Subject: Survey drone for pipeline and power-line inspection

Hello,

Our crews inspect pipelines and power lines far from any airstrip. We need an electric survey drone that takes off and lands vertically and cruises on fixed wings. We expect to buy 60 a year.

The wingspan is to be 3 m, and with all propellers turning the drone must stay within our 3.4 m square launch pad, which is hard and level. Taken apart, it travels in a van with a 2.4 m load floor. Two people should have it ready in 15 minutes.

Take-off mass is 29.9 kg, because our permission ends at 30 kg. It carries 2.5 kg of payload, stabilised camera head included. With the camera head alone it must fly for 2.5 hours at 80 km/h. The head must look all round, and from level to straight down. It holds our two camera blocks, one daylight and one thermal. Each is 29 mm square, up to 60 mm long with its lens, and has two M3 holes 18 mm apart.

We fly in wind up to 15 m/s and in air from −20 to +30 °C, often in full sun. A shower must not leave water standing inside. A person beside the drone must be able to stop all its propellers with one press.

We can pay about €40,000 for each drone with its camera head. We take it that you have what any maker of small aircraft has: machining, welding, sheet and tube work, composite lay-up, woodwork, plastics forming and moulding, printing, casting suppliers, electronics assembly and the usual catalogue parts.

Please send us a proposal.

Kind regards,
Head of flight operations

**Design reasoning**

## What 30 kg asks in the hover and in cruise

My mass estimate is 31.0 kg with the camera head and 32.5 kg with the full payload. I size for 32.5 kg, or 319 N.

- **Hover:** the centre of gravity lies at about y 967, between rotors at y 274 and 1928. The front pair carries (1928 − 967) / 1654 = 58%, or 92 N a rotor.
- **Cruise:** 80 km/h is 22.2 m/s, a dynamic pressure of 302 Pa. The wings have 1.79 m², so the lift coefficient is 319 / (302 × 1.79) = 0.59.
- **Wing bending:** I take 3 g. With half the lift on each wing, a front panel carries 239 N at 0.55 m, or 131 N m.

## Fitting rotors and wings into 3 m

| Question | Option | Verdict |
|---|---|---|
| Wings | One wing | 1.79 m² in 3 m needs a 0.6 m chord, plus two booms over 1.6 m long for the rotors |
| | **Two in tandem** | The wings carry the rotors; no booms |
| Cruise thrust | Tilt the lift rotors | Their 9.2 inch pitch gives 0.234 m × 87 rev/s = 20 m/s, below cruise speed |
| | Fixed cruise propellers | Simple, but dead weight in the hover |
| | **Tilting tip pods** | They also lift and steer in the hover; the price is two tilt drives |
| Skins | Laminate | Lighter, but 14 shells at an assumed 3 hours are 42 hours of hand work a drone |
| | **Formed polycarbonate** | Quick over simple plugs; heavier |

The €40,000 aim decides the hull's shells. The eight wing skins must become laminate, at 8 × 3 = 24 hours a drone, to save 1.1 kg; whether they do is to be worked out.

## Rotors hung under the wings

Four 700 mm rotors hang below the wings, so their wash doesn't press on them. Each axis lies just outside the wing's chord, so half the disc or more draws clear air.

Each motor gives 130 N against the 92 N needed. At 92 N a rotor takes about 1.3 kW at 73 rev/s (figure of merit 0.7), or 2.8 N m of the motor's rated 3; the figure of merit is assumed, so the motor's heat is to be tested.

The worst strut is the rear one: 130 N at 215 mm is 28 N m. Its 16 × 12 mm carbon tube sees 28,000 / 275 = 102 MPa. Aluminium sleeves and nuts take the screws' clamping force, because nylon would creep.

## Tilting a pod without loading its servo

A servo directly on the pivot would carry the propeller's thrust in its output. Instead the pod runs on two 6801 bearings on a fixed hollow axle, and the leads pass through the axle. The servo's 24-tooth pinion walks round a fixed 40-tooth gear.

Stall torque is 3.2 × 40/24 = 5.3 N m; the motor and propeller overhang asks under 0.4 N m. A 100° tilt takes 167° of servo travel. A pin in an arc slot gives both end stops.

## Wings that slide off

Each panel's carbon spar slides about 130 mm into an aluminium carry-through tube. One pin and wing nut hold it, and two plugs mate as it goes home.

| Tube | Section, mm | Stress at 3 g |
|---|---|---|
| Front spar | 24.8 × 22 | 131,000 / 570 = 230 MPa |
| Front carry-through, 7075-T6 | 28 × 25 | 131,000 / 785 = 167 MPa |

The control surfaces turn on 2 mm wires. An elevon at 20° needs about 302 × 0.053 × 0.071 × 0.4 = 0.45 N m; its drive is rated at 0.7. Pin clearances add up to 0.07 mm at a 9.5 mm horn, which is 0.4° of free play.

## A camera 8 mm off the pad

The ball hangs under the nose and clears the level pad by 8 mm once the drone stands. But it lies 0.44 m ahead of the feet, so landing little more than 1° nose-down strikes it. Legs and fins must grow, at a cost in mass and drag; by how much is to be worked out. Two short legs and two ventral fins carry the drone.

Pan and tilt each have the same direct-drive cartridge. A 0.4 kg head that is 5 mm out of balance asks 0.02 N m; the motor is rated at 0.1. A slip ring lets the head pan endlessly. Four soft rubber buffers put the head's own swing at an estimated 33 Hz, below the rotors' speed; this is to be tested.

## Packs that set the balance

Four packs hold 4 × 22.2 V × 30 Ah = 2,664 Wh. With an assumed lift-to-drag ratio of 10 and a drive efficiency of 0.75, cruise takes 304 / 10 × 22.2 / 0.75 = 900 W, and the electronics add about 30 W. Two and a half hours plus two minutes of hover at 4.9 kW use 2,490 Wh.

The packs can slide 100 mm aft, which moves the balance by 10.4 × 100 / 32.5 = 32 mm. Another 1.5 kg at the nose moves it 35 mm forward.

## Sixty a year: pieces without hard tooling

| Pieces | Material | Process | What it asks of the shape |
|---|---|---|---|
| Hull shells, wing skins | PC, 1.2 and 0.8 mm | Vacuum forming, routing | Open halves, seams at edges |
| Fairings, struts, sockets, control surfaces, pods | PA12 | Nylon powder printing | Holes that let the powder out |
| Frames, ribs, webs | Plywood | Laser | Flat pieces that slot together |
| Equipment trays, servo ribs, motor plates, hatch frame | Aluminium 5052-H32 | Laser | Flat, with some holes tapped or reamed |
| Tilt axles, hubs, gears | Aluminium 7075-T6 | Turning; gears hobbed | Round, with room for the hob |
| Gimbal shafts and housings | Aluminium 6061-T6 | Turning | Fits cut in one chucking |
| Rear carry-through | Aluminium 6061-T6 | Tube bending | One bend for the dihedral |
| Pinions; hinge bushes | Brass; phosphor bronze | Hobbing; turning | Broached spline; reamed bore |
| Pushrods; hinge wires; root pins | Stainless steel | Laser; bending; turning | Reamed eyes; one hook |
| Bus bars | Copper | Laser | Flat, tapped |

Bought: carbon tubes, motors, propellers, servos, controllers, packs, autopilot, radios, cameras, bearings and fasteners.

## Leads and the stop buttons

The packs give 44.4 V over 16 mm² leads to two bus bars, the plus side through one main switch. A button in the front hatch opens that switch and stops all six motors. So does one on each rear wing tip, sunk flush into the tip cap; its lead runs through the panel's ribs and root plug to an input of its own on the switch. The flight controls stay live on separate fused taps. Leads run through side windows in the frames, through holes in the ribs, and down the strut tubes.

## Building it and opening it up

Frames and longerons are bonded into the belly pan, then the shells close the hull. Panels are built on their spars, with the upper skin and the tip cap last. The hull fan, power boards, camera gimbal and pitot tube go in at the open nose, before the hood closes it; the equipment on the trays goes in through two roof hatches on quarter-turn studs. The front wing nuts are reached through the front hatch, the rear ones under the centre skin. A hinge wire draws out at the root once its panel is off.

## Against the brief

| Target | Verdict |
|---|---|
| 3 m span | Met: 3.0 m |
| 3.4 m pad | Met: 3.06 m across the turning tip propellers, 2.35 m lengthwise |
| 2.4 m load floor | Met: hull 2.1 m |
| Ready in 15 minutes | To be tested |
| 29.9 kg | **Missed:** 31.0 kg with the camera head, 32.5 kg with full payload |
| 2.5 kg payload | **Missed** within 29.9 kg: lift and balance allow it, but at 32.5 kg, and the 1.5 kg beside the camera head has no mount of its own yet; it must get one on the longerons, for which room has to be found |
| 2.5 hours at 80 km/h | To be tested; calculated at 93% of the charge |
| Camera view | Partly met, in travel with the hull level: endless pan, 5° up to 95° down; a 10° lean puts level out of reach on one side, and two axes can't steady roll about the line of sight, so more upward tilt and a roll axis have to be worked out; looking level aft, legs and fins stand in the picture, which is a question for the buyer |
| Camera blocks | Met: 60.5 mm of room for the 60 mm length |
| 15 m/s wind | To be tested; 138 Pa on 0.42 m² of side gives 58 N, a 10° lean; landing like that would strike the camera or a rotor on the pad, so the autopilot must be set to land with the nose into the wind and the hull level, and to hold against the wind by tilting the pods; head-on the drag is about 30 × 138 / 302 = 14 N, and the pods give 30 N in cruise |
| −20 to +30 °C, sun | To be tested, above all the packs in the cold: at −20 °C lithium cells lose more than the 7% of charge left, so the packs must start warm, and a way to keep them warm must be found |
| Shower | To be tested; the hull isn't watertight, but has four 6 mm belly drains; the four bays between nose frame and knee frame and the tail behind its front fin frame have none, and need one at the low front end of each pocket that frames, longerons, cheeks and cross tubes close off |
| One-press stop | One press cuts all six motors; the hatch button lies only 0.4 m in plan from the front rotors' tips, so each rear wing tip has a button too, facing outward and 0.5 m in plan from the nearest rotor's tips; safe reach and the propellers' run-down are to be tested |
| €40,000 | Not costed; formed hull shells, flat laser-cut pieces and printed parts serve it |

The mass is the main weakness. Taking 1.1 kg out of the packs meets the limit with the camera head, but costs 18 minutes and falls just short of 2.5 hours. For flights with full payload each drone gets a second set of packs, at extra cost: 25 Ah in the same case, about 2.6 × 25 / 30 = 2.17 kg each, or 1.7 kg less in all. With laminate skins that makes 32.5 − 1.1 − 1.7 = 29.7 kg and leaves 0.2 kg for the payload mount and longer legs; the balance is to be worked out. With the camera head alone it makes 31.0 − 1.1 = 29.9 kg, with nothing in hand for longer legs, a roll axis or warming the packs. These are estimates: the pieces must be weighed, and more mass saved, before release. The rigid legs and the 8 mm under the camera also tie the drone to firm, level ground.

The model that follows doesn't have these yet:

- Needed before release: laminate wing skins.
- Needed before release: longer legs and fins.
- Needed before release: drains in the four middle bays and in the tail behind its front fin frame.
- Needed before release: more upward camera tilt and a roll axis.
- Needed before release: a way to keep the packs warm.
- Needed before release too, for the full payload: payload mount.

design.py (build123d, millimetres) builds the pieces and their assembly, and ends with product, the parts list, where each made piece names the folder of its shop programs. Its other words: bodies: what moves as one, the first standing still; joins: how the copies of a body hold; joints: a tree, each at 0 in the pose drawn; stops: copies that meet at the end of a range; loops: pins that close a linkage; couples: gears, screws, belts and cables; cables: drawn only; order: each copy with the way it comes from, and how far; show: about six seconds of the product at work; yearly: how many are made in a year; spec: the ratings, loads, sizes and flows of such a product; drives: what moves each axis; tools: tool points with their payload; balances: it walks, flies, swims or balances. Part 1 of 5:

FILE: design.py
"""Tandem-wing survey aircraft with four lift rotors and two tilting tip pods.

x runs along the span (the aircraft's left is +x), y aft from the nose, z up from the floor.
"""

import math
from collections import defaultdict, namedtuple
from functools import cache

from build123d import *


BOND, SEAM = 0.1, 0.16  # glue lines: on a frame, and between two formed edges

# ---- Fuselage. DECK lies in the seam between belly pan and shell; TAIL in the same seam behind the knee.
DECK_Z, DECK_PITCH = 137, 1.75
KNEE_Y, KNEE_ANGLE = 1460, 6.5
HULL_WALL = 1.2
PAN_DEPTH, CHINE_R, SHOULDER_R = 10, 9, 14
HALF_BEAM = 160
# y, half width at the seam, half width at the top, height, shoulder radius
NOSE_ROWS = [(0, 45, 39, 12, 3), (15, 64, 48, 19, 5), (35, 82, 57, 29, 7), (60, 100, 68, 43, 9), (95, 122, 82, 63, 11), (130, 138, 93, 83, 12),
             (170, 150, 104, 106, 14), (230, 158, 117, 141, 14), (293, 160, 126, 172, 14), (350, 160, 129, 186, 14), (420, 160, 129, 190, 14)]
KNEE_ROW = (KNEE_Y, HALF_BEAM, 132.5, 209, SHOULDER_R)
CREASE_TOP = (136, 188)  # the side's diagonal crease ends at this half width and height
HOOD_Y = 300  # seam between hood and mid shell
TAIL_END, TAIL_TIP = 510, 645
TAIL_ROWS = [(0, 158.7, 131.8, 208.6, 14), (25, 158.4, 131.8, 205.8, 14), (230, 158, 131.5, 157.2, 14), (380, 155, 131, 121.9, 14), (TAIL_END, 146, 130, 91.3, 14)]
TAIL_TIP_ROW = (TAIL_TIP, 123, 121, 9, 4)
DECK = Pos(0, 0, DECK_Z) * Rot(DECK_PITCH, 0, 0)
KNEE = Pos(0, KNEE_Y, -PAN_DEPTH) * Rot(KNEE_ANGLE, 0, 0) * Pos(0, 0, PAN_DEPTH)
TAIL = DECK * KNEE
FLOOR = HULL_WALL - PAN_DEPTH + BOND  # what is bonded into a pan stands on this level
ROOF_PITCH = math.degrees(math.atan2(KNEE_ROW[3] - NOSE_ROWS[-1][3], KNEE_Y - NOSE_ROWS[-1][0]))
ROOF = Pos(0, NOSE_ROWS[-1][0], NOSE_ROWS[-1][3]) * Rot(ROOF_PITCH, 0, 0)  # the flat top, in DECK

# ---- Wings. A panel's frame has its origin at the root's leading edge, x outward and y along the chord.
WING_WALL = 0.8
# Clark Y, per cent of the chord: station, top and bottom above the flat sole
FOIL = [(0, 3.5, 3.5), (0.3, 4.4, 2.7), (1.25, 5.45, 1.93), (2.5, 6.5, 1.47), (5, 7.9, 0.93), (10, 9.6, 0.36), (15, 10.68, 0.09), (20, 11.36, 0),
        (30, 11.7, 0), (40, 11.4, 0), (50, 10.52, 0), (60, 9.15, 0), (70, 7.3, 0), (76, 5.95, 0)]
FOIL_THICKENING = 1.1
SOLE_FROM = 20  # the bottom is flat from this station aft
UPPER, LOWER = 1, -1
Wing = namedtuple("Wing", "place length root_chord tip_chord sweep spar_d spar_bore spar_y spar_z spar_drop spar_end surface rib phase_plug plug pin strut_y plate motor foot "
                          "cable_way nose_web nose_hole stringers")
Stringer = namedtuple("Stringer", "side station start length")  # per cent of the chord; from the root


def stringers(side, stations, *runs):
    return tuple(Stringer(side, station, *run) for station in stations for run in runs)


FRONT_STRINGERS = (stringers(UPPER, (36, 49, 63), (8, 1075)) + stringers(LOWER, (36,), (8.5, 515), (582.5, 500)) + stringers(LOWER, (49, 63), (8.5, 515), (707, 375))
                   + stringers(UPPER, (78,), (8, 295)) + stringers(LOWER, (78,), (8, 295)))
REAR_STRINGERS = (stringers(UPPER, (24, 36, 48, 60), (12, 1325)) + stringers(LOWER, (24,), (12, 1325)) + stringers(LOWER, (36, 48), (12.5, 515), (586.5, 750))
                  + stringers(LOWER, (60,), (12.5, 515), (586.5, 240), (908, 375)) + stringers(UPPER, (72, 85), (11, 450)) + stringers(LOWER, (72, 85), (11, 450)))
FRONT_SETTING = 7
FRONT = Wing(place=Pos(147, 318, 304) * Rot(-FRONT_SETTING, 0, 0), length=1101, root_chord=284, tip_chord=284, sweep=0,
             spar_d=24.8, spar_bore=22, spar_y=92, spar_z=10.8, spar_drop=0, spar_end=1050,
             surface=(303, 953), rib=150, phase_plug=(124, 11), plug=(156, 10.5), pin=(199, 8), strut_y=120, plate=(60, 192), motor=(274, 195), foot=56,
             cable_way=(144, 174, -0.5, 21), nose_web=19, nose_hole=10, stringers=FRONT_STRINGERS)
REAR_ROOT, REAR_SETTING, DIHEDRAL = (143, 1462, 389), 5, 2.5
REAR = Wing(place=Pos(*REAR_ROOT) * Rot(0, -DIHEDRAL, 0) * Rot(-REAR_SETTING, 0, 0), length=1358, root_chord=485, tip_chord=272, sweep=66,
            spar_d=29.8, spar_bore=27, spar_y=150, spar_z=20, spar_drop=0.42, spar_end=1235,
            surface=(460, 1208), rib=230, phase_plug=(228, 20), plug=(195, 21), pin=(320, 17), strut_y=252, plate=(200, 312), motor=(1928, 222), foot=44,
            cable_way=(184, 228, 3, 23), nose_web=12, nose_hole=20, stringers=REAR_STRINGERS)
CENTRE = Pos(0, *REAR_ROOT[1:]) * Rot(-REAR_SETTING, 0, 0)  # the rear wing's centre section
CENTRE_HALF = 135
TIP_CAP = 8
HINGE_SHARE, HINGE_Z, HINGE_D = 0.8, 1, 2
SURFACE_RANGE = 20

# ---- Lift units
ROTOR_X = 700
STRUT_FOOT_W = 20
STRUT_PLATE_W, STRUT_PLATE_T = 58, 3
STRUT_PAD = (46, 72, 5)
STRUT_BLEND = ((2, 46, 106), (6, 34, 88), (16, 27, 77))  # the flare at the root: under the wing, thickness, chord
STRUT_LEAD = 10  # the tube's axis meets the motor plate this far past the rotor's
MOTOR_PLATE_T = 3
Motor = namedtuple("Motor", "d height neck stator slots bearing bolt_circle bolt vents")  # the base's vents: circle, count, first angle, diameter
LIFT_MOTOR = Motor(d=88, height=37, neck=3, stator=78, slots=18, bearing=(12, 24, 6), bolt_circle=40, bolt=4, vents=(68, 8, 22.5, 13))
TIP_MOTOR = Motor(d=52, height=42, neck=27, stator=43, slots=12, bearing=(8, 16, 5), bolt_circle=30, bolt=3, vents=(31, 4, 0, 9))
PROP_CIRCLE, PROP_HUB_D, PROP_HUB_T, PROP_PLATE_T, TIP_YOKE = 20, 34, 12, 2, 40
# radius, leading edge, chord, thickness, pitch angle; cambered blades are drawn symmetric about their line of no lift
LIFT_BLADE = [(13, -8, 16, 8, 4), (45, -11, 28, 7, 20), (90, -12, 50, 5.5, 22), (140, -12, 59, 5, 18), (200, -10, 53, 4, 14), (270, -6, 41, 3, 11), (325, -2, 25, 2.2, 9), (350, 4, 9, 1.4, 8)]
TIP_BLADE = [(34, -5, 10, 7, 10), (55, -11, 26, 6, 30), (85, -14, 37, 4.5, 26), (125, -14, 34, 3.6, 19), (175, -12, 26, 2.8, 14), (218, -7, 16, 2, 11), (237, 0, 6, 1.2, 10)]

# ---- Tip pods. POD has its origin where the motor's axis crosses the tilt axis, x outward.
POD_X, TILT_RANGE = 1292, 100
POD_FRONT, POD_BACK, POD_HALF_W, POD_HALF_H, POD_WALL = -85, 102, 25, 26, 1.6
POD_SPLIT, POD_NOSE = 15, 12  # the cover's parting, and the depth of the block that carries the motor
POD_BULGE, POD_CREST, POD_BULGE_X = (-56, 74, 23), (-32, 14, 11), 45  # from, to and half height at its foot and on its crest; how far out
POD = Pos(POD_X, *tuple((FRONT.place * Pos(0, FRONT.spar_y, FRONT.spar_z)).position)[1:])

# ---- Legs and fins
LEG_TOP, LEG_FOOT = (146, 650, -PAN_DEPTH), (179, 650, 4)  # where it leaves the belly, in DECK; the sole of the foot
LEG_D, LEG_BORE, FOOT_D = 12, 9, 40
FIN_ROOT = (145, 232, 274, 24)  # in TAIL: x, leading edge, chord, thickness
FIN_TIP = (181, 1822, 222, 19)  # the same, on the floor
FIN_TOE, FIN_RAKE = 2.5, 2.5

# ---- Camera gimbal. GIMBAL has its origin at the ball's centre.
GIMBAL_Y, GIMBAL_Z = 210, -70
BALL_R, YOKE_R, HEAD_HALF, YOKE_HALF, YOKE_TOP, COLLAR_Z = 65, 66, 37, 38, 80, 43
LOOK_RANGE = (-5, 95)  # the head's tilt, downward
GIMBAL = DECK * Pos(0, GIMBAL_Y, GIMBAL_Z)

# ---- Structure inside the fuselage
PLY = 4
NOSE_FRAME = (286, 312)
LEG_FRAME_Y, BATTERY_FRAME_Y, KNEE_FRAME_Y, TAIL_FRAME_Y = 664, (940, 1216), 1428, (330, 470)  # front faces
LONGERON, LONGERON_X, LONGERON_Y = 10, 100, (GIMBAL_Y - 76, KNEE_Y - 4)
SIDE_WINDOW, CHEEK_TAB = (118, 137, 56, 112), (15, 40)  # the frames' cable way: x and z, from and to; the tab that locates a cheek: z
CHINE_STRIP_T, CHINE_LAP, CHINE_STRIPS = 0.8, 10, {"Mid": (206, 6.7), "End": (190, 9.7)}  # length, and the lean of the side there
FRONT_CHEEK_X, REAR_CHEEK_X, HANGER_T = 114, 110, 6
TRAY_Z, TRAY_T, TRAY_HALF = FLOOR + LONGERON + BOND, 2, 105
FRONT_TRAY, REAR_TRAY = (454, 626), (1224, 1392)
HATCHES = {"Avionics": ((22, 222), (52, 192)), "Battery": ((268, 988), (308, 468, 628, 788, 948))}  # in ROOF: from and to, and the studs along the sides
HATCH_HALF, HATCH_LEDGE, HATCH_R, HATCH_STUD_X = 110, 16, 24, 102
HATCH_FRAME_HALF, HATCH_FRAME_Y, HATCH_FRAME_T = 116, (4, 1004), 1.2
COAMING_T, GASKET_T = 6.5, 4  # soft EPDM sponge of 10 kPa; the receptacles stop it at 2.8
STUD_D, RECEPTACLE_D, RECEPTACLE_L, RECEPTACLE_HOLE = 3.5, 6, 8, 5.92  # quarter-turn fasteners
HATCH_FRAME_TOP = -HULL_WALL - COAMING_T - 2 * BOND
BUTTON_Y, BUTTON_D, BUTTON_L = 170, 16, 24  # in the avionics hatch
KNEE_BLOCK = (146, 18, 14)  # its inner face, its lap on each side of the knee, its top
TAIL_OPENING = (110, 80, 320)  # under the centre skin: half width, from, to
BELLY_HOLE = 2 * YOKE_R + 4
DRAIN_D, DRAINS = 6, [(0, 15)] + [(x, KNEE_FRAME_Y + PLY + 5) for x in (-130, 0, 130)]  # the low points: the nose, and behind the knee frame between and beside the cheeks
HOOD_SCREW_Z, TAIL_SCREW, TAIL_SPIGOT = (30, 95), (70, TAIL_END - 8), 16
FIN_SCREWS, FIN_FLANGE_T = [(122, y) for y in (350, 402, 454)], 5
FIN_SOLE_T, FIN_DRAIN_Y = 8, 30  # the drain lies at the hollow's low end, where the raked sole is clear of the floor
PITOT_Z, PITOT_D = 5, 6
LEG_SOCKET_DEPTH, FOOT_T = 56, 7
GNSS_Y, GNSS_D, TAIL_BLOCK_WALL = 550, 56, 1.5  # in the tail block, far from every heavy current
TAPPING_L, PILOT_D, PILOT_L = 13, 2.3, 12.5  # screws 2.9 for plastics

# ---- Equipment on the trays
Unit = namedtuple("Unit", "length width height")  # two ears with M3 holes stand out along the length
LIFT_CONTROLLER, MAIN_SWITCH, FUSE_BLOCK, RADIO, AUTOPILOT = Unit(72, 36, 18), Unit(76, 40, 26), Unit(56, 40, 16), Unit(60, 40, 20), Unit(90, 50, 24)
EAR, EAR_T, DAMPER_T = 8, 3, 5
CONTROLLER_X, CONTROLLER_Y = 46, (478, 1252)
SWITCH_AT, FUSE_BLOCK_AT, AUTOPILOT_Y, RADIO_Y = (-42, 600), (52, 600), 1308, 1366
FUSE, FUSE_WAYS = (5, 19, 16), {"right board": -19.5, "left board": -6.5, "right tip": 6.5, "left tip": 19.5}
BUS_Y, BAR, BAR_GAP, BAR_SCREW_X, CARRIER_H = 533, (162, 14, 4), 42, 75, 12
BARS = {"minus": -1, "plus": 1}  # ahead of and behind the carrier's middle
Lug = namedtuple("Lug", "screw width thick bore reach")
LUGS, LUG_H = {"Large": Lug(6, 12, 2, 5.5, 12), "Medium": Lug(4, 9, 1.5, 3.5, 9), "Small": Lug(4, 9, 1.5, 2.3, 9)}, 12
BAR_TAPS = {"main": (9, "Large"), "tip": (26, "Small"), "board": (39, "Small"), "front": (52, "Medium"), "rear": (65, "Medium")}  # on each side of the middle
SPRING_WASHERS = {4: (4.1, 7.6, 0.9), 6: (6.1, 11.8, 1.6)}  # DIN 127 B
CARRIER_SCREW_X, COVER_SCREW_X, COVER_Z, MAIN_NUT = 46, 86, 25, (6, 10, 5.2)
POWER_BOARD, POWER_BOARD_HOLES, BOARD_T, STANDOFF_L = (130, 84), (60, 37), 1.6, 8
POWER_BOARD_AT = Location(Plane((70, NOSE_FRAME[1] - 3 - BOARD_T, 72), x_dir=(0, 0, -1), z_dir=(0, 1, 0)))  # on the nose frame, with its parts looking aft
POWER_PORTS = {"plus": (-8, 34), "minus": (8, 34), "radio": (-50, -34), "accessory": (-39, -34), "autopilot": (-11, -34), "tilt servo": (17, -34), "elevator": (39, -34), "elevon": (50, -34)}
Fan = namedtuple("Fan", "size depth pitch hole bore hub")
HULL_FAN, CONTROLLER_FAN = Fan(50, 10, 40, 4.3, 47.2, 25), Fan(30, 10, 24, 3.2, 27.6, 16)
HULL_FAN_AT, NOSE_WAY_Z = Pos(0, NOSE_FRAME[1] - 3, 72) * Rot(90, 0, 0), 124  # it draws from the gap round the gimbal; the cables pass over it
PACK, PACK_GAP, PACK_END_GAP = (88, 210, 64), 1, 4  # 6S 30 Ah
PACK_STOP, CUSHION_T, SILL_Z = (170, 28, 10), 5, 40
PACK_TRIM = 0  # the packs slide up to 100 aft under their straps, against a heavier payload
PACK_Y = [LEG_FRAME_Y + PLY + BOND + PACK_STOP[2] + PACK_TRIM + PACK[1] / 2 + k * (PACK[1] + PACK_END_GAP) for k in (0, 1)]
PACK_PLUG = (14, -85, 8)  # the poles, each side of the middle; along the pack; height
BATTERY_TRAY_L, BATTERY_TRAY_Y = BATTERY_FRAME_Y[1] - BATTERY_FRAME_Y[0] - PLY - 2 * BOND, [(a + PLY + b) / 2 for a, b in zip((LEG_FRAME_Y, *BATTERY_FRAME_Y), BATTERY_FRAME_Y)]
CROSS_TUBE_PITCH, PACK_SEAT = 90, PLY + BOND + CUSHION_T
STRAP_W, STRAP_T, STRAP_Y = 25, 1.2, 31

# ---- Inside the wings
RIB_T, ROOT_RIB_T, WEB_T, WEB_Y = 3, 6, 2, -17
RIB_FLANGE, LAP_Z, SLOT_PLAY = 7, 8, 0.4  # ribs and nose web are slotted into each other at this height
STRINGER, STRINGER_BORE = 3, 2
NOSE_STRIP_T, NOSE_STRIP_DEPTH = 0.5, 6.5
CUT_OUT_Y = {UPPER: -3, LOWER: -6.5}  # the skins end this far ahead of the hinge
SURFACE_GAP, SURFACE_WALL = 1.5, 0.9  # each end grows by 1.1 at 50 C
HORN, SERVO_ARM, SERVO_Z, PUSHROD, PUSHROD_U, PUSHROD_T = 9.5, 6, 5, 50, 15.3, 2
PIVOT_BORE, TAB_BORE = 2.02, 2.01  # reamed: two eyes, a bush and the tab leave 0.07 along the pushrod, 0.4 degrees
BUSH_D, BUSH_L, TAB_GAP = 4, 4, 2
WIRE_BEND, WIRE_LEG, WIRE_OUT, WIRE_PLAY = 2.5, 10, 1.9, 0.2  # the hinge wire's hook lies between root rib and saddle
SERVO_Y = -math.sqrt(PUSHROD ** 2 - (SERVO_Z + SERVO_ARM - HORN) ** 2)
SERVO_CASE, SERVO_EAR_HOLES = (-23, 7, 12, 22, 8), (-27, 11)  # from, to, thickness, below and above the ears
BAY_AT, BAY_HATCH, BAY_OPENING, BAY_LAP = (39, -58), 64, 54, 5  # the servo's hatch: along and ahead of the hinge, and its squares
SURFACE_DOWEL = (4, 30, 16)  # diameter, length, behind the hinge
SLEEVE_WALL, SPAR_PLAY, SPAR_STUB, SPAR_NOSE = 1.5, 0.2, 130, 8
PLUG_D, PLUG_L, SOCKET_L, PLUG_NOSE, PLUG_KEY, PLUG_FLOAT = 22, 16, 22, 16.8, 1.2, 0.5  # a flat keys body and nose
ROOT_PIN_D, ROOT_PIN_HEAD_D, ROOT_PIN_SEAT, ROOT_PIN_BOSS, ROOT_PIN_SLOT = 8, 15, 35, 16, 1  # its hole is slotted along the chord
NUT_WAY = 60  # from the front pin's nut inward to under the open hatch
STRUT_TUBE_D, STRUT_TUBE_BORE, STRUT_TUBE_IN, STRUT_TUBE_LOW, STRUT_SCREW_X = 16, 12, 28, 11, 21
STRUT_LIP = 1.5  # the slanted bores' lips end this thick
STRUT_LEAD_WAY = 8  # the tube's seat runs on this far through the socket's middle web, for the motor's leads
GRIP = STRUT_PLATE_T + WING_WALL + BOND  # what a strut's sleeves pass through, so that the screws clamp metal only
SLEEVE_D, SLEEVE_FLANGE_D, SLEEVE_FLANGE_T, SLEEVE_WAY = 6, 9, 1, 9  # they enter the skin aslant, with the strut's tube
STRUT_NUT_D, STRUT_NUT_FLANGE_D, STRUT_NUT_L, STRUT_NUT_FLANGE_T = 7.5, 10.4, 7, 1.5
CENTRE_STATIONS = (5, 60, 88)  # per cent of the chord; studs hold the centre skin's nose and tail down in the airstream
CENTRE_STUDS = [(x, station) for x in (-126, 126) for station in CENTRE_STATIONS]
CENTRE_STRINGER_L = 230  # under its flat rear half, between the saddles' ledges
CENTRE_STRINGERS = stringers(UPPER, CENTRE_STATIONS[1:], (-CENTRE_STRINGER_L / 2, CENTRE_STRINGER_L))

# ---- Inside the pods
SEAT_PLAY = 0.02  # bearing rings are held by retaining compound
TILT_BEARING = (12, 21, 5)  # 6801
HUB_D, HUB_PLAY, HUB_FLANGE_D, HUB_FLANGE_T, HUB_SCREW_CIRCLE = 26, 0.05, 48, 6, 39
HUB_START = -POD_HALF_W - HUB_FLANGE_T
STOP_R, STOP_D, STOP_L, STOP_HOLE = 15, 4, 12, 3.97
AXLE_BORE, AXLE_NECK, AXLE_SPIGOT, AXLE_WINDOW, AXLE_FLAT = 8.2, 20, 25, (-90, -62), 0.6
AXLE_START = FRONT.place.position.X + FRONT.spar_end - POD_X  # the spar's end
MODULE, GEAR_TEETH, PINION_TEETH, GEAR_X, GEAR_W, GEAR_HUB_D, GEAR_HUB_L, BACKLASH = 1, 40, 24, 16.3, 6, 20, 6, 0.08
CLIP_X, CLIP_T, CLIP_GROOVE, CLIP_SLOT = GEAR_X + GEAR_W + GEAR_HUB_L, 1, 11.5, 1.1  # DIN 471 12 x 1
AXLE_END = CLIP_X + CLIP_SLOT + 1.6
LINER_L = 93
PINION_Y = MODULE * (GEAR_TEETH + PINION_TEETH) / 2
TILT_SERVO_X, TILT_SERVO_HOLES = 4.2, [(x, y) for x in (-34.85, 14.65) for y in (-5, 5)]  # standard servo: 49.5 x 10
SPLINE_D, SPLINE_ROOT, SPLINE_TEETH, SPLINE_TOP, SPLINE_PLAY = 5.9, 5.4, 25, 15.4, 0.1  # standard servo spline
POD_COVER_SCREWS = [(y, z) for y in (-66, 95) for z in (-19.5, 19.5)]
TIP_PLATE_SCREWS = [(x, z) for x in (-20.5, 20.5) for z in (-21.5, 21.5)]
TIP_CONTROLLER, TIP_CONTROLLER_Y, TIP_FINS = Unit(36, 30, 9), -43, (26, 1.2, 12, 8)  # its heat sink: length, thickness, height, count
SERVO_PLUG, SERVO_PLUG_Y, SERVO_EYELET = (9, 10, 20), 84, (3, 4.35, 2.5)  # both leads plug in here; the eyelets centre the servo on its screws

# ---- The gimbal's drive cartridge, from its output face along z
DRIVE_BEARING = (17, 26, 5)  # 6803
SHAFT_D, SHAFT_FLANGE_D, SHAFT_FLANGE_T, SHAFT_SCREW_CIRCLE, SHOULDER_D, SHAFT_L = 16.98, 30, 2, 24, 19.5, 40
BEARING_A, SPACER_L, ROTOR_L, STACK_L, END_WINDING = 7, 3, 12, 8, 3.6
ROTOR_Z = BEARING_A + DRIVE_BEARING[2] + SPACER_L
STACK_Z = ROTOR_Z + (ROTOR_L - STACK_L) / 2
BEARING_B = ROTOR_Z + ROTOR_L + SPACER_L
LIP, LIP_D = 1.2, 23.6
STATOR_D, DRIVE_D, DRIVE_FLANGE_D, DRIVE_SCREW_CIRCLE, REGISTER_D = 40, 44, 60, 52, 43
MOUNT_Z, CAP_Z, CAP_TOP, LEAD_R = 21, 25, 30, 17.2
CAP_END = BEARING_B + DRIVE_BEARING[2] + LIP
IDLER_BEARING = 19
SLIP_RING_D, SLIP_RING_Z = 12.5, (4, 14, 43)  # rotor's end, body's end, flange
ARM_T, ARM_SCREWS, COVER_SCREWS, TUNNEL_Z = 3, [(y, z) for y in (-26, 26) for z in (60, 72)], [(-38, 20), (38, 20)], 73.5
COVER_GAP, COVER_LAND = 0.2, 1.2  # the yoke's covers end in a square land at their rim
LOOK_STOP_R, LOOK_STOP_D, LOOK_STOP_L, LOOK_STOP_OUT = 32, 3, 10, 3.5  # a pin in the head runs in an arc slot of the arm
HUB_X = YOKE_HALF + ARM_T - MOUNT_Z  # the head's hub faces
HEAD_WALL, HEAD_SPLIT, HEAD_FACE, HEAD_SCREWS = 2, -26, -52, [(x, z) for x in (-14, 14) for z in (-53, 53)]
CAMERA_Z, CAMERA_W, CAMERA_PLATE_Y, CAMERA_PLATE_SCREW_Z, WINDOW_D = 21, 29, 14, 43, 24
GYRO = (18, 10, 3)  # between the cameras
BUFFER_PITCH, BUFFER_H = 124, 15
BUFFER_WAIST, BUFFER_GROOVE_R = 8.5, 5
BUFFERS = [(x * BUFFER_PITCH / 2, y * BUFFER_PITCH / 2) for x in (-1, 1) for y in (-1, 1)]
PAYLOAD_PLATE_Z = YOKE_TOP + MOUNT_Z - ARM_T
GIMBAL_BOARD, GIMBAL_BOARD_Y, GIMBAL_BOARD_HOLES = (88, 52), -66, (40, 22)
GIMBAL_PORTS = {"supply": (-28, -19), "autopilot": (-8, -19), "pan motor": (26, 19), "slip ring": (0, 19), "pan encoder": (-26, 19)}


# ================================================================ Shared shapes
FOOTED = (Align.CENTER, Align.CENTER, Align.MIN)
HANGING = (Align.CENTER, Align.CENTER, Align.MAX)
ALONG_X = Location(Plane.YZ)  # turns a piece's z to +x, its x to +y and its y to +z
ALONG_Y = Rot(-90, 0, 0)  # turns a piece's z to +y
FLIP = Rot(180, 0, 0)


def point(place, x=0, y=0, z=0):
    return (place * Pos(x, y, z)).position


def way(place, x=0, y=0, z=0):
    return (point(place, x, y, z) - place.position).normalized()


def facing(origin, z_dir):
    """A place whose z points along z_dir, with its x as near to +x as that allows."""
    z = Vector(z_dir).normalized()
    x = Vector(1, 0, 0) if abs(z.X) < 0.9 else Vector(0, 1, 0)
    return Location(Plane(Vector(origin), x_dir=x - z * x.dot(z), z_dir=z))


def polar(r, degrees):
    return r * math.cos(math.radians(degrees)), r * math.sin(math.radians(degrees))


def ring_of(d, count=4, start=45):
    return [polar(d / 2, start + 360 * k / count) for k in range(count)]


def corners(x, y):
    return [(-x, -y), (x, -y), (x, y), (-x, y)]


def rounded(points):
    """A closed wire through (x, y) or (x, y, corner radius)."""
    spots, runs = [Vector(*p[:2]) for p in points], []
    for k, p in enumerate(spots):
        r = points[k][2] if len(points[k]) > 2 else 0
        a, b = (spots[k - 1] - p).normalized(), (spots[(k + 1) % len(spots)] - p).normalized()
        half = math.radians(a.get_angle(b)) / 2
        runs.append([p + a * (r / math.tan(half)), p + (a + b).normalized() * (r / math.sin(half) - r), p + b * (r / math.tan(half))] if r else [p])
    edges = []
    for run, after in zip(runs, runs[1:] + runs[:1]):
        edges += [Edge.make_three_point_arc(*run)] if len(run) > 1 else []
        edges.append(Edge.make_line(run[-1], after[0]))
    return Wire(edges)


def across(y):
    """The plane across the fuselage at y, seen from ahead."""
    return Plane.XZ.offset(-y)


def slab(x=(-2000, 2000), y=(-2000, 3000), z=(-1000, 1000)):
    return Solid.make_box(x[1] - x[0], y[1] - y[0], z[1] - z[0], Plane((x[0], y[0], z[0])))


def rod(d, place, start, end):
    return Solid.make_cylinder(d / 2, end - start, Plane(place).offset(start))


def mirrored(part):
    with BuildPart() as other:
        add(part)
        mirror(about=Plane.YZ, mode=Mode.REPLACE)
    return other.part


# ================================================================ The fuselage's outer shape
def hull_section(row, side=0.0, top=0.0, crease=None):
    """The shell's section, moved in by side and top; it runs on below the seam."""
    y, w, wt, h, r = row
    lean = (w - wt) / h
    inward = side * math.hypot(1, lean)
    xc, zc = crease or (w + 4 * lean, -4)
    half = [(w + (w - xc) / zc * PAN_DEPTH - inward, -PAN_DEPTH), (xc - inward, zc), (wt + lean * top - inward, h - top, max(r - top, 1))]
    return across(y) * rounded(half + [(-p[0], *p[1:]) for p in half[::-1]])


def nose_rows(depth):
    """The nose's rows with the side and top allowances that leave a wall of that depth on their slopes."""
    rows = []
    for k, row in enumerate(NOSE_ROWS):
        a, b = NOSE_ROWS[max(k - 1, 0)], NOSE_ROWS[min(k + 1, len(NOSE_ROWS) - 1)]
        spread, rise = ((b[i] - a[i]) / (b[0] - a[0]) * (row is not NOSE_ROWS[-1]) for i in (1, 3))
        if k == 0:
            row = (depth, row[1] + depth * spread, row[2] + depth * spread, row[3] + depth * rise, row[4])
        rows.append((row, depth * math.hypot(1, spread), depth * math.hypot(1, rise)))
    return rows


@cache
def nose_body(depth=0.0):
    return Solid.make_loft([hull_section(*row) for row in nose_rows(depth)])


@cache
def mid_body(depth=0.0):
    return Solid.make_loft([hull_section(NOSE_ROWS[-1], depth, depth), hull_section(KNEE_ROW, depth, depth, CREASE_TOP)], ruled=True)


@cache
def hull_body(depth=0.0):
    return nose_body(depth).fuse(mid_body(depth))


@cache
def tail_body(depth=0.0):
    return Solid.make_loft([hull_section(row, depth, depth) for row in TAIL_ROWS], ruled=True)


@cache
def pan_body(depth=0.0, top=0.0, end=KNEE_Y):
    """The belly from the nose to the knee, up to the level top."""
    edge = [(row[1] - side, row[0]) for row, side, _ in nose_rows(depth)[:-2]]
    with BuildPart() as pan:
        with BuildSketch(Plane.XY.offset(depth - PAN_DEPTH)):
            with BuildLine():
                Spline(edge, tangents=(Vector(edge[1]) - Vector(edge[0]), (0, 1)))
                Line(edge[-1], (edge[-1][0], end))
                mirror(about=Plane.YZ)
                Line((-edge[0][0], edge[0][1]), edge[0])
                Line((-edge[-1][0], end), (edge[-1][0], end))
            make_face()
        extrude(amount=PAN_DEPTH - depth + top, dir=(0, 0, 1))
        fillet([e for e in pan.edges().group_by(Axis.Z)[0] if e.center().Y < end - 1], CHINE_R - depth)
    return pan.part


def pan_section(y, w, depth, top):
    low, r = depth - PAN_DEPTH, CHINE_R - depth
    return across(y) * rounded([(depth - w, top), (depth - w, low, r), (w - depth, low, r), (w - depth, top)])


@cache
def tail_pan_body(depth=0.0, top=0.0):
    return Solid.make_loft([pan_section(row[0], row[1], depth, top) for row in TAIL_ROWS], ruled=True)


def closed_section(row, depth=0.0, crease=None):
    """Shell and pan together, moved in by depth."""
    _, w, wt, h, r = row
    lean = (w - wt) / h
    inward = depth * math.hypot(1, lean)
    half = [(w - inward, depth - PAN_DEPTH, CHINE_R - depth), (w - inward, 0), *[(x - inward, z) for x, z in [crease] * bool(crease)], (wt + lean * depth - inward, h - depth, r - depth)]
    return rounded(half + [(-p[0], *p[1:]) for p in half[::-1]])


def between(a, b, share):
    return tuple(p + (q - p) * share for p, q in zip(a, b))


def mid_section(y):
    """The room inside the fuselage at y, between the wings."""
    front = NOSE_ROWS[-1]
    share = (y - front[0]) / (KNEE_Y - front[0])
    crease = between((HALF_BEAM + 4 * (front[1] - front[2]) / front[3], -4), CREASE_TOP, share)
    return closed_section(between(front, KNEE_ROW, share), HULL_WALL + BOND, crease)


def tail_section(y):
    a, b = next(pair for pair in zip(TAIL_ROWS, TAIL_ROWS[1:]) if y <= pair[1][0])
    return closed_section(between(a, b, (y - a[0]) / (b[0] - a[0])), HULL_WALL + BOND)


# ================================================================ The wings' outer shape
@cache
def foil(side):
    """One side of the aerofoil of chord 1: (station, y, z, the normal's y and z), from the nose to the trailing edge."""
    rows = [r for r in FOIL if side == UPPER or r[0] <= SOLE_FROM]
    spots = [Vector(r[0], (r[1 if side == UPPER else 2] - FOIL[0][1] * (1 - r[0] / 100)) * FOIL_THICKENING) / 100 for r in rows] + [Vector(1, 0)]
    stations = [r[0] for r in rows]
    curve = Edge.make_spline(spots[:-1], parameters=[math.sqrt(s) for s in stations])
    along = [Vector(0, side), *(curve.tangent_at(p) for p in spots[1:-2]), *[(spots[-1] - spots[-2]).normalized()] * 2]
    return [(s, p.X, p.Y, -side * t.Y, side * t.X) for s, p, t in zip(stations + [100], spots, along)]


@cache
def foil_row(side, station):
    """The same between those stations."""
    rows = foil(side)
    if station >= rows[-2][0]:
        return between(rows[-2], rows[-1], (station - rows[-2][0]) / (100 - rows[-2][0]))
    curve = foil_edges([Vector(*row[1:3]) for row in rows], side)[0]
    p = curve.find_intersection_points(Axis((station / 100, -1, 0), (0, 1, 0)))[0]
    t = curve.tangent_at(p)
    return station, p.X, p.Y, -side * t.Y, side * t.X


def chord_at(wing, x):
    return wing.root_chord + (wing.tip_chord - wing.root_chord) * x / wing.length


def foil_point(wing, x, row, out=0.0):
    """A point of the skin's inside at x, or out beyond it."""
    station, y, z, ny, nz = row
    return Vector(x, wing.sweep * x / wing.length + WING_WALL + y * (chord_at(wing, x) - WING_WALL) + ny * out * (station < 100), z * chord_at(wing, x) + nz * out)


def foil_edges(spots, side):
    """The curved part and the straight run to the trailing edge."""
    stations = [math.sqrt(r[0]) for r in foil(side)[:-1]][1 - len(spots):]
    return [Edge.make_spline(spots[:-1], parameters=stations), Edge.make_line(*spots[-2:])]


def wing_section(wing, x, out):
    top, bottom = ([foil_point(wing, x, row, out) for row in foil(side)] for side in (UPPER, LOWER))
    if out < 0.05:  # inside the skins the two faces meet early: stop short of that
        for spots in (top, bottom):
            spots[-1] += (spots[-2] - spots[-1]).normalized() * (2 - 8 * out)
    return Wire([*foil_edges(top, UPPER), Edge.make_line(top[-1], bottom[-1]), *foil_edges(bottom, LOWER)])


@cache
def wing_body(wing, start, end, out=WING_WALL):
    return Solid.make_loft([wing_section(wing, x, out) for x in (start, end)], ruled=True)


def half_wing_body(wing, side, start, end, out, skirt=2, land=0):
    """The upper or lower half, with a skirt past the chord plane and a land behind the trailing edge."""
    wires = []
    for x in (start, end):
        spots = [foil_point(wing, x, row, out) for row in foil(side)]
        tail = spots[-1] + Vector(0, land, 0)
        rim = [spots[-1], *[tail] * bool(land), Vector(x, tail.Y, -side * skirt), Vector(x, spots[0].Y, -side * skirt), spots[0]]
        wires.append(Wire([*foil_edges(spots, side), *(Edge.make_line(a, b) for a, b in zip(rim, rim[1:]))]))
    return Solid.make_loft(wires, ruled=True)


def skin_z(wing, side, x, y, out=0.0):
    """The height of the skin at x, y."""
    spots = [foil_point(wing, x, row, out) for row in foil(side)]
    a, b = next((pair for pair in zip(spots, spots[1:]) if y <= pair[1].Y), spots[-2:])
    return a.Z + (b.Z - a.Z) * (y - a.Y) / (b.Y - a.Y)


@cache
def hinge(wing):
    """The hinge line at the control surface's middle: x outward along it, y aft."""
    a, b = (Vector(x, wing.sweep * x / wing.length + HINGE_SHARE * chord_at(wing, x), HINGE_Z) for x in wing.surface)
    return Location(Plane((a + b) / 2, x_dir=b - a, z_dir=(0, 0, 1)))


def surface_half(wing):
    return (wing.surface[1] - wing.surface[0]) / 2


@cache
def spar(wing):
    """The spar's axis at the root: z outward."""
    return Pos(0, wing.spar_y, wing.spar_z) * Rot(0, wing.spar_drop, 0) * ALONG_X


def root_axis(wing, spot):
    """Pin and plug slide home with the spar."""
    return Pos(0, *spot) * Rot(0, wing.spar_drop, 0) * ALONG_X


def plugs(wing):
    """The axes of the lift motor's plug, and of the one for supplies and signals."""
    return {"Phase": root_axis(wing, wing.phase_plug), "Wing": root_axis(wing, wing.plug)}


def keyed(d):
    with BuildSketch() as section:
        Circle(d / 2)
        with Locations((0, d / 2 - PLUG_KEY)):
            Rectangle(d, d, align=(Align.CENTER, Align.MIN), mode=Mode.SUBTRACT)
    return section.face()


def prism(face, place, start, end):
    return place * Solid.extrude(Pos(0, 0, start) * face, (0, 0, end - start))


def wire_hook(wing):
    """The corner of the hinge wire's hook: z outward along the hinge, x aft."""
    axis = hinge(wing) * ALONG_X
    return axis * Pos(0, 0, -(axis.position.X + WIRE_OUT) / way(axis, z=1).X)


def wire_pocket(wing, wall=0.0):
    """The room for that hook in the saddle, in the panel's frame."""
    room = HINGE_D / 2 + 0.5 + wall
    return wire_hook(wing) * slab((-WIRE_LEG - room, room), (-room, room), (-HINGE_D / 2 - WIRE_PLAY - wall, 0.5 if wall else 4))


@cache
def sole(wing):
    """The flat underside where the strut meets it: z into the wing."""
    x = ROTOR_X - wing.place.position.X
    a, b, c = (Vector(u, v, skin_z(wing, LOWER, u, v, WING_WALL)) for u, v in ((x, wing.strut_y), (x + 20, wing.strut_y), (x, wing.strut_y + 20)))
    return facing(a, (b - a).cross(c - a))


def motor_seat(wing):
    return Pos(ROTOR_X, *wing.motor)


@cache
def strut_axis(wing):
    """From the motor plate to the wing, in the frame of the motor's seat; and its length."""
    root = (motor_seat(wing).inverse() * wing.place * sole(wing)).position
    foot = Vector(0, -math.copysign(STRUT_LEAD, root.Y), 0)
    return facing(foot, root - foot), (root - foot).length


def strut_body(wing):
    axis, length = strut_axis(wing)
    root = motor_seat(wing).inverse() * wing.place * sole(wing)
    low = point(axis, z=(STRUT_PAD[2] - 1) / way(axis, z=1).Z)
    lean, neck = way(axis, z=1).dot(way(root, z=1)), STRUT_BLEND[-1][0]
    flare = []
    for depth, thickness, chord in STRUT_BLEND:  # it leaves the plate square, and turns onto the strut's axis
        at = point(root, z=-depth) + (point(axis, z=length - depth / lean) - point(root, z=-depth)) * depth / neck
        flare.append(facing(at, way(root, z=1)) * Face(Wire.make_ellipse(thickness / 2, chord / 2)))
    with BuildPart() as strut:
        loft([Pos(low) * Face(Wire.make_ellipse(STRUT_FOOT_W / 2, wing.foot / 2)), flare[-1]], ruled=True)
        loft(flare)
        add(root * slab((-STRUT_PLATE_W, STRUT_PLATE_W), (-wing.strut_y, wing.plate[0] - wing.strut_y), (-STRUT_PLATE_T, 0)), mode=Mode.SUBTRACT)  # it ends at the plate's front edge
        with BuildSketch():
            Ellipse(STRUT_PAD[0] / 2, STRUT_PAD[1] / 2)
        extrude(amount=STRUT_PAD[2])
        with BuildSketch(Plane(root)):
            with Locations((0, sum(wing.plate) / 2 - wing.strut_y)):
                RectangleRounded(STRUT_PLATE_W, wing.plate[1] - wing.plate[0], 6)
        extrude(amount=-STRUT_PLATE_T)
    return strut.part


# ================================================================ Fins, pods, propellers
FIN_FOIL = [(0, 0), (0.03, 0.44), (0.12, 0.83), (0.3, 1), (0.55, 0.82), (0.8, 0.44), (1, 0.1)]  # share of the chord, share of the thickness


def fin_ends():
    """Where the root's and the tip's leading edges lie, in TAIL; y runs along the chord."""
    root = Pos(FIN_ROOT[0], FIN_ROOT[1], -PAN_DEPTH) * Rot(0, 0, FIN_TOE) * Pos(FIN_ROOT[2] / 2 * math.sin(math.radians(FIN_TOE)), 0, 0)
    tip = TAIL.inverse() * Pos(*FIN_TIP[:2], 0) * Rot(FIN_RAKE, 0, FIN_TOE) * Pos(FIN_TIP[2] / 2 * math.sin(math.radians(FIN_TOE)), 0, 0)
    return root, tip


def fin_section(chord, thickness, start=0):
    spots = [Vector(t * thickness / 2, start + s * chord) for s, t in FIN_FOIL]
    spots = [Vector(-p.X, p.Y) for p in spots[:0:-1]] + spots
    return Wire([Edge.make_spline(spots), Edge.make_line(spots[-1], spots[0])])


def fin_body():
    return Solid.make_loft([place * fin_section(*size[2:]) for place, size in zip(fin_ends(), (FIN_ROOT, FIN_TIP))], ruled=True)


def leg_axis():
    """From the sole of the foot up the leg; and the length to the belly."""
    run = point(DECK, *LEG_TOP) - Vector(LEG_FOOT)
    return facing(LEG_FOOT, run), run.length


def pod_body(depth=0.0):
    with BuildPart() as pod:
        with Locations((0, (POD_FRONT + POD_BACK) / 2, 0)):
            Box(2 * (POD_HALF_W - depth), POD_BACK - POD_FRONT - 2 * depth, 2 * (POD_HALF_H - depth))
        chamfer(pod.edges().filter_by(Axis.Y), 1.5 - depth / 2)
        for x, (front, back, half), inset in ((POD_HALF_W, POD_BULGE, depth), (POD_BULGE_X, POD_CREST, depth / 2)):
            with BuildSketch(Plane.YZ.offset(x - depth)):
                with Locations(((front + back) / 2, 0)):
                    Rectangle(back - front - 2 * inset, 2 * half - inset)
        loft(ruled=True)
    return pod.part


def propeller(blade, yoke=0):
    """Two blades along y; thrust along +z. A folding propeller carries them on a yoke."""
    sections = []
    for r, lead, chord, thickness, pitch in blade:
        nose = across(-r).location * Pos(lead, chord / 3 * math.sin(math.radians(pitch))) * Rot(0, 0, -90 - pitch)
        sections.append(nose * fin_section(chord, thickness))
    with BuildPart() as prop:
        Cylinder(PROP_HUB_D / 2, PROP_HUB_T)
        if yoke:
            Box(13, 2 * yoke, PROP_HUB_T - 2)
            with Locations((0, yoke - 6), (0, 6 - yoke)):  # the blades' hinge bolts
                Cylinder(2.75, 18, rotation=(0, 90, 0))
        with PolarLocations(0, 2):
            add(Solid.make_loft(sections))
        Hole(4.05)
        with Locations(*ring_of(PROP_CIRCLE)):
            Hole(1.6)
    return prop.part


def yoke_body(depth=0.0):
    with BuildPart() as yoke:
        with BuildSketch(Plane.XZ):
            with BuildLine():
                r = YOKE_R - depth
                CenterArc((0, 0), r, -90, 90)
                Polyline((r, 0), (r, YOKE_TOP - depth), (0, YOKE_TOP - depth), (0, -r))
            make_face()
        revolve(axis=Axis.Z)
    return yoke.part


# ================================================================ Fuselage
def roof_opening(span, inset=0.0):
    with BuildSketch() as opening:
        with Locations((0, sum(span) / 2)):
            RectangleRounded(2 * (HATCH_HALF - inset), span[1] - span[0] - 2 * inset, HATCH_R - inset)
    return opening.sketch


def hatch_studs(name):
    (start, end), sides = HATCHES[name]
    inset = HATCH_HALF - HATCH_STUD_X
    return [(x, y) for y in sides for x in (-HATCH_STUD_X, HATCH_STUD_X)] + [(0, start + inset), (0, end - inset)]


def hood_screws():
    ahead, row, behind = NOSE_ROWS[-4:-1]
    lean = lambda r: (r[1] - r[2]) / r[3]
    side = lambda r, z: r[1] - lean(r) * z
    return [facing((s * side(row, z), row[0], z), (s, (side(ahead, z) - side(behind, z)) / (behind[0] - ahead[0]), lean(row))) for s in (1, -1) for z in HOOD_SCREW_Z]


def front_root_holes():
    """Place in DECK and diameter of the holes for the carry-through tube, both sockets and the pin's boss."""
    holes = ((spar(FRONT), sleeve_d(FRONT) + 0.5), *((axis, PLUG_D + 3) for axis in plugs(FRONT).values()), (root_axis(FRONT, FRONT.pin), ROOT_PIN_BOSS + 0.5))
    return [(DECK.inverse() * FRONT.place * place, d) for place, d in holes]


def sleeve_d(wing):
    return wing.spar_d + SPAR_PLAY + 2 * SLEEVE_WALL


def leg_holes():
    axis, length = leg_axis()
    at, along = point(DECK.inverse() * axis, z=length), way(DECK.inverse() * axis, z=-1)
    return [facing((s * at.X, at.Y, at.Z), (s * along.X, along.Y, along.Z)) for s in (1, -1)]


def make_hood():
    with BuildPart() as hood:
        add(nose_body() & slab(y=(-1, HOOD_Y - 0.2), z=(SEAM, 300)))
        add(nose_body(HULL_WALL), mode=Mode.SUBTRACT)
        add([rod(3.2, place, -5, 5) for place in hood_screws()], mode=Mode.SUBTRACT)
        add(rod(PITOT_D + 0.3, Pos(0, 0, PITOT_Z) * ALONG_Y, -5, 5), mode=Mode.SUBTRACT)
    return hood.part


def make_mid_shell():
    with BuildPart() as shell:
        add(hull_body() & slab(y=(HOOD_Y + 0.2, KNEE_Y - 0.2), z=(SEAM, 300)))
        add(hull_body(HULL_WALL), mode=Mode.SUBTRACT)
        for span, _ in HATCHES.values():
            extrude(ROOF * roof_opening(span), amount=4, both=True, mode=Mode.SUBTRACT)
        add([rod(d, place, -320, 10) for place, d in front_root_holes()], mode=Mode.SUBTRACT)
    return shell.part


def make_belly_pan():
    with BuildPart() as pan:
        add(pan_body(end=KNEE_Y - SEAM))
        add(pan_body(HULL_WALL, 1, KNEE_Y + 5), mode=Mode.SUBTRACT)
        with Locations((0, GIMBAL_Y, 0)):
            Hole(BELLY_HOLE / 2, 2 * PAN_DEPTH)
        with Locations(*DRAINS):  # for the rain that comes in under the centre skin and the hood
            Hole(DRAIN_D / 2, 2 * PAN_DEPTH)
        add([rod(LEG_D + 0.4, place, -10, 10) for place in leg_holes()], mode=Mode.SUBTRACT)
    return pan.part


def tail_opening():
    with BuildSketch() as opening:
        with Locations((0, sum(TAIL_OPENING[1:]) / 2)):
            RectangleRounded(2 * TAIL_OPENING[0], TAIL_OPENING[2] - TAIL_OPENING[1], 15)
    return opening.sketch


def make_tail_shell():
    with BuildPart() as shell:
        add(tail_body() & slab(y=(0.2, TAIL_END - 0.2), z=(SEAM, 300)))
        add(tail_body(HULL_WALL), mode=Mode.SUBTRACT)
        extrude(tail_opening(), amount=300, mode=Mode.SUBTRACT)
    return shell.part


def make_tail_pan():
    with BuildPart() as pan:
        add(tail_pan_body() & slab(y=(-1, TAIL_END - 0.2)))
        add([tail_pan_body(HULL_WALL, 1), KNEE.inverse() * slab(y=(KNEE_Y - 10, KNEE_Y))], mode=Mode.SUBTRACT)
        with Locations(*[(s * x, y) for x, y in FIN_SCREWS for s in (1, -1)]):
            Hole(2.25, 2 * PAN_DEPTH)
        with Locations(*[(s * TAIL_SCREW[0], TAIL_SCREW[1]) for s in (1, -1)]):
            Hole(1.6, 2 * PAN_DEPTH)
    return pan.part


def make_tail_block():
    front, wall = TAIL_ROWS[-1], TAIL_BLOCK_WALL
    with BuildPart() as block:
        add(Solid.make_loft([across(row[0]) * closed_section(row) for row in (front, TAIL_TIP_ROW)], ruled=True))
        extrude(across(TAIL_END) * Face(closed_section(front, HULL_WALL + BOND)), amount=TAIL_SPIGOT, dir=(0, -1, 0))
        room = [between(front, TAIL_TIP_ROW, share) for share in (0.025, 0.985)]
        add(Solid.make_loft([across(row[0]) * closed_section(row, wall) for row in room], ruled=True), mode=Mode.SUBTRACT)
        extrude(across(TAIL_END - TAIL_SPIGOT) * Face(closed_section(front, 4.5)), amount=TAIL_SPIGOT + 5, dir=(0, 1, 0), mode=Mode.SUBTRACT)
        with Locations(*[(s * TAIL_SCREW[0], TAIL_SCREW[1], FLOOR) for s in (1, -1)]):
            Cylinder(4.5, PILOT_L, align=FOOTED)
            Cylinder(PILOT_D / 2, PILOT_L, align=FOOTED, mode=Mode.SUBTRACT)
        with BuildSketch(across(TAIL_TIP)):  # the cooling air leaves here
            with GridLocations(42, 1, 5, 1):
                SlotOverall(32, 6)
        extrude(amount=5, mode=Mode.SUBTRACT)
    return block.part


def power_board_screws():
    """On the left board's underside, pointing forward."""
    return [POWER_BOARD_AT * Pos(*p) * FLIP for p in corners(*POWER_BOARD_HOLES)]


def fan_screws():
    return [HULL_FAN_AT * Pos(*p, HULL_FAN.depth) for p in corners(HULL_FAN.pitch / 2, HULL_FAN.pitch / 2)]

def make_nose_frame():
    """The power boards close its windows, so that the fan's air goes aft through the hull."""
    def room(depth, start, end):
        low = Solid.extrude(Face(pan_section(start, HALF_BEAM - 0.1, depth, 1)), (0, end - start, 0))
        return (nose_body(depth) & slab(y=(start, end), z=(1, 300))).fuse(low)

    start, end = NOSE_FRAME
    board_x, _, board_z = POWER_BOARD_AT.position
    screws = [facing((s * place.position.X, *tuple(place.position)[1:]), way(place, z=1)) for place in power_board_screws() for s in (1, -1)]
    with BuildPart() as frame:
        add(room(HULL_WALL + BOND, start, end))
        add(room(HULL_WALL + 2, start - 1, end - 3), mode=Mode.SUBTRACT)
        with BuildSketch(across(end + 1)):
            with Locations((-board_x, board_z), (board_x, board_z)):
                RectangleRounded(POWER_BOARD[1] - 4, POWER_BOARD[0] - 4, 3)
            with Locations((0, HULL_FAN_AT.position.Z)):
                Circle(HULL_FAN.bore / 2)
            with Locations((0, NOSE_WAY_Z)):
                SlotOverall(44, 14)
        extrude(amount=6, mode=Mode.SUBTRACT)
        add([slab((x - LONGERON / 2 - BOND, x + LONGERON / 2 + BOND), z=(-PAN_DEPTH, TRAY_Z)) for x in (-LONGERON_X, LONGERON_X)], mode=Mode.SUBTRACT)
        add([rod(9, place, -TAPPING_L - 1, -HULL_WALL - 1) for place in hood_screws()] + [rod(8, place, -TAPPING_L - 1, -BOARD_T) for place in screws])
        add([rod(8.5, place, -HULL_FAN.depth - 10, -HULL_FAN.depth) for place in fan_screws()])
        add([rod(PILOT_D, place, -TAPPING_L - 2, 0) for place in hood_screws() + screws] + [rod(3, place, -HULL_FAN.depth - 11, 0) for place in fan_screws()], mode=Mode.SUBTRACT)
    return frame.part


def bulkhead(y, sill, open_top=False, hatch_frame=True, cheek_x=0):
    """A frame between the wings, with notches for the longerons, slots for the cheeks and a cable window at each side."""
    roof = between(NOSE_ROWS[-1], KNEE_ROW, (y - NOSE_ROWS[-1][0]) / (KNEE_Y - NOSE_ROWS[-1][0]))[3]
    top = roof + 40 if open_top else roof - 24
    inner, outer, low, high = SIDE_WINDOW
    with BuildPart() as frame:
        with BuildSketch():
            add(Face(mid_section(y)))
            with Locations((0, (sill + top) / 2)):
                RectangleRounded(2 * (HATCH_HALF - HATCH_LEDGE), top - sill, 10, mode=Mode.SUBTRACT)
            with Locations(*[(s * (inner + outer) / 2, (low + high) / 2) for s in (1, -1)]):
                RectangleRounded(outer - inner, high - low, 6, mode=Mode.SUBTRACT)
            with Locations((-LONGERON_X, FLOOR), (LONGERON_X, FLOOR)):
                Rectangle(LONGERON + 2 * BOND, 2 * (LONGERON + BOND), mode=Mode.SUBTRACT)
            if cheek_x:
                with Locations((-cheek_x, sum(CHEEK_TAB) / 2), (cheek_x, sum(CHEEK_TAB) / 2)):
                    Rectangle(PLY + 2 * BOND, CHEEK_TAB[1] - CHEEK_TAB[0] + 2 * BOND, mode=Mode.SUBTRACT)
            if hatch_frame:
                with Locations((0, roof)):
                    Rectangle(2 * HATCH_FRAME_HALF + 2, 2 * (HATCH_FRAME_T + BOND - HATCH_FRAME_TOP), mode=Mode.SUBTRACT)
        extrude(amount=PLY / 2, both=True)
    return frame.part


def make_leg_frame():
    return bulkhead(LEG_FRAME_Y, SILL_Z, cheek_x=FRONT_CHEEK_X)


def make_front_battery_frame():
    """The packs slide over its sill."""
    return bulkhead(BATTERY_FRAME_Y[0], TRAY_Z + PLY, open_top=True)


def make_rear_battery_frame():
    return bulkhead(BATTERY_FRAME_Y[1], SILL_Z, open_top=True)


def make_knee_frame():
    return bulkhead(KNEE_FRAME_Y, 22, hatch_frame=False, cheek_x=REAR_CHEEK_X)


def tail_frame(y):
    outline = tail_section(y + PLY)
    low, high = FLOOR + 20, outline.bounding_box().max.Y - 18
    with BuildPart() as frame:
        with BuildSketch():
            add(Face(outline))
            with Locations((0, (low + high) / 2)):
                RectangleRounded(196, high - low, 20, mode=Mode.SUBTRACT)
        extrude(amount=PLY / 2, both=True)
    return frame.part


def make_front_fin_frame():
    return tail_frame(TAIL_FRAME_Y[0])


def make_rear_fin_frame():
    return tail_frame(TAIL_FRAME_Y[1])


def make_front_cheek():
    start, end = NOSE_FRAME[1] + BOND, LEG_FRAME_Y - BOND
    (tube, _), (phases, _), (leads, _), (pin, _) = front_root_holes()
    with BuildPart() as cheek:
        with BuildSketch():
            add(Face(rounded([(start, FLOOR), (end, FLOOR), (end, 130), (540, 168, 40), (400, 181, 40), (start, 160)])))
            with Locations((end, sum(CHEEK_TAB) / 2)):
                Rectangle(2 * PLY, CHEEK_TAB[1] - CHEEK_TAB[0])
            for place, d in ((tube, sleeve_d(FRONT) + 2 * BOND), (phases, 14), (leads, PLUG_D), (pin, ROOT_PIN_D + ROOT_PIN_SLOT + 0.3)):
                with Locations((place.position.Y, place.position.Z)):
                    Circle(d / 2, mode=Mode.SUBTRACT)
            with Locations((380, 62), (488, 62), (596, 62)):
                RectangleRounded(88, 98, 24, mode=Mode.SUBTRACT)
        extrude(amount=PLY / 2, both=True)
    return cheek.part


def make_rear_cheek():
    start, end = KNEE_FRAME_Y + PLY + BOND, TAIL_FRAME_Y[0] - BOND
    aft = lambda y, z: tuple(point(KNEE, 0, y, z))[1:]
    with BuildPart() as cheek:
        with BuildSketch():
            add(Face(rounded([(start, FLOOR), (KNEE_Y, FLOOR + BOND), aft(end, FLOOR), aft(end, 122), aft(30, 192), (start, 190)])))
            with Locations((start, sum(CHEEK_TAB) / 2)):
                Rectangle(2 * PLY, CHEEK_TAB[1] - CHEEK_TAB[0])
            add(Face(rounded([(*aft(*p), 20) for p in ((10, 16), (135, 16), (135, 142), (10, 170))])), mode=Mode.SUBTRACT)
            add(Face(rounded([(*aft(*p), 20) for p in ((225, 16), (308, 16), (308, 102), (225, 122))])), mode=Mode.SUBTRACT)
        extrude(amount=PLY / 2, both=True)
    return cheek.part


def make_spar_hanger():
    with BuildPart() as hanger:
        with BuildSketch():
            add(Face(rounded([(-34, -130, 8), (34, -130, 8), (24, 23, 18), (-24, 23, 18)])))
            Circle(sleeve_d(REAR) / 2 + 0.25, mode=Mode.SUBTRACT)
        extrude(amount=HANGER_T / 2, both=True)
    return hanger.part


def make_front_carry_through():
    with BuildPart() as tube:
        with BuildSketch():
            Circle(sleeve_d(FRONT) / 2)
            Circle(sleeve_d(FRONT) / 2 - SLEEVE_WALL, mode=Mode.SUBTRACT)
        extrude(amount=FRONT.place.position.X - 1, both=True)
    return tube.part


def rear_vee():
    """The rear carry-through: its place at the apex, each leg's rise in degrees, its length, and the bend's radius."""
    axis = REAR.place * spar(REAR)
    along = way(axis, z=1)
    length = axis.position.X / along.X
    return facing(point(axis, z=-length), (0, along.Y, along.Z)), math.degrees(math.acos(along.X)), round(length - 1), 200


def make_rear_carry_through():
    _, rise, length, radius = rear_vee()
    x, z = polar(length, rise)
    with BuildPart() as tube:
        with BuildLine() as path:
            FilletPolyline((-x, 0, z), (0, 0, 0), (x, 0, z), radius=radius)
        with BuildSketch(Plane((-x, 0, z), z_dir=(x, 0, -z))):
            Circle(sleeve_d(REAR) / 2)
            Circle(sleeve_d(REAR) / 2 - SLEEVE_WALL, mode=Mode.SUBTRACT)
        sweep(path=path.line)
    return tube.part


def root_pin_hole(wing):
    """The way for the panel's pin, in its saddle's frame."""
    return (Location() if wing is FRONT else CENTRE.inverse() * REAR.place) * root_axis(wing, wing.pin)


def root_ways(wing, root=Location()):
    """What a saddle leaves free for the panel's spar, plugs, pin and hinge wire."""
    with BuildSketch() as slot:
        SlotCenterToCenter(ROOT_PIN_SLOT, ROOT_PIN_D + 0.2)
    return [rod(sleeve_d(wing) + 2 * BOND, root * spar(wing), -40, 1), *(prism(keyed(PLUG_D + BOND), root * axis, -40, 1) for axis in plugs(wing).values()),
            prism(slot.face(), root_pin_hole(wing), -40, 1), root * wire_pocket(wing)]


def make_left_front_saddle():
    """Fills the wedge between the leaning side and the panel's root."""
    with BuildPart() as saddle:
        add(wing_body(FRONT, -22, 0))
        add(wing_body(FRONT, -23, -2.5, -1), mode=Mode.SUBTRACT)
        add([rod(sleeve_d(FRONT) + 4, spar(FRONT), -22, -1), *(rod(PLUG_D + 4, axis, -22, -1) for axis in plugs(FRONT).values()), wire_pocket(FRONT, 1.2)])
        add(FRONT.place.inverse() * DECK * hull_body(-BOND), mode=Mode.SUBTRACT)
        add(rod(ROOT_PIN_BOSS, root_pin_hole(FRONT), PLY - ROOT_PIN_SEAT, -1))
        add(root_ways(FRONT), mode=Mode.SUBTRACT)
    return saddle.part


def make_right_front_saddle():
    return mirrored(make_left_front_saddle())


CENTRE_WING = REAR._replace(tip_chord=REAR.root_chord, sweep=0)
SADDLE_JOINT = 332  # the saddle is longer than the powder bed


def centre_studs():
    rows = {station: foil_row(UPPER, station) for station in CENTRE_STATIONS}
    return [facing(foil_point(CENTRE_WING, x, rows[station], WING_WALL), (0, *rows[station][3:])) for x, station in CENTRE_STUDS]
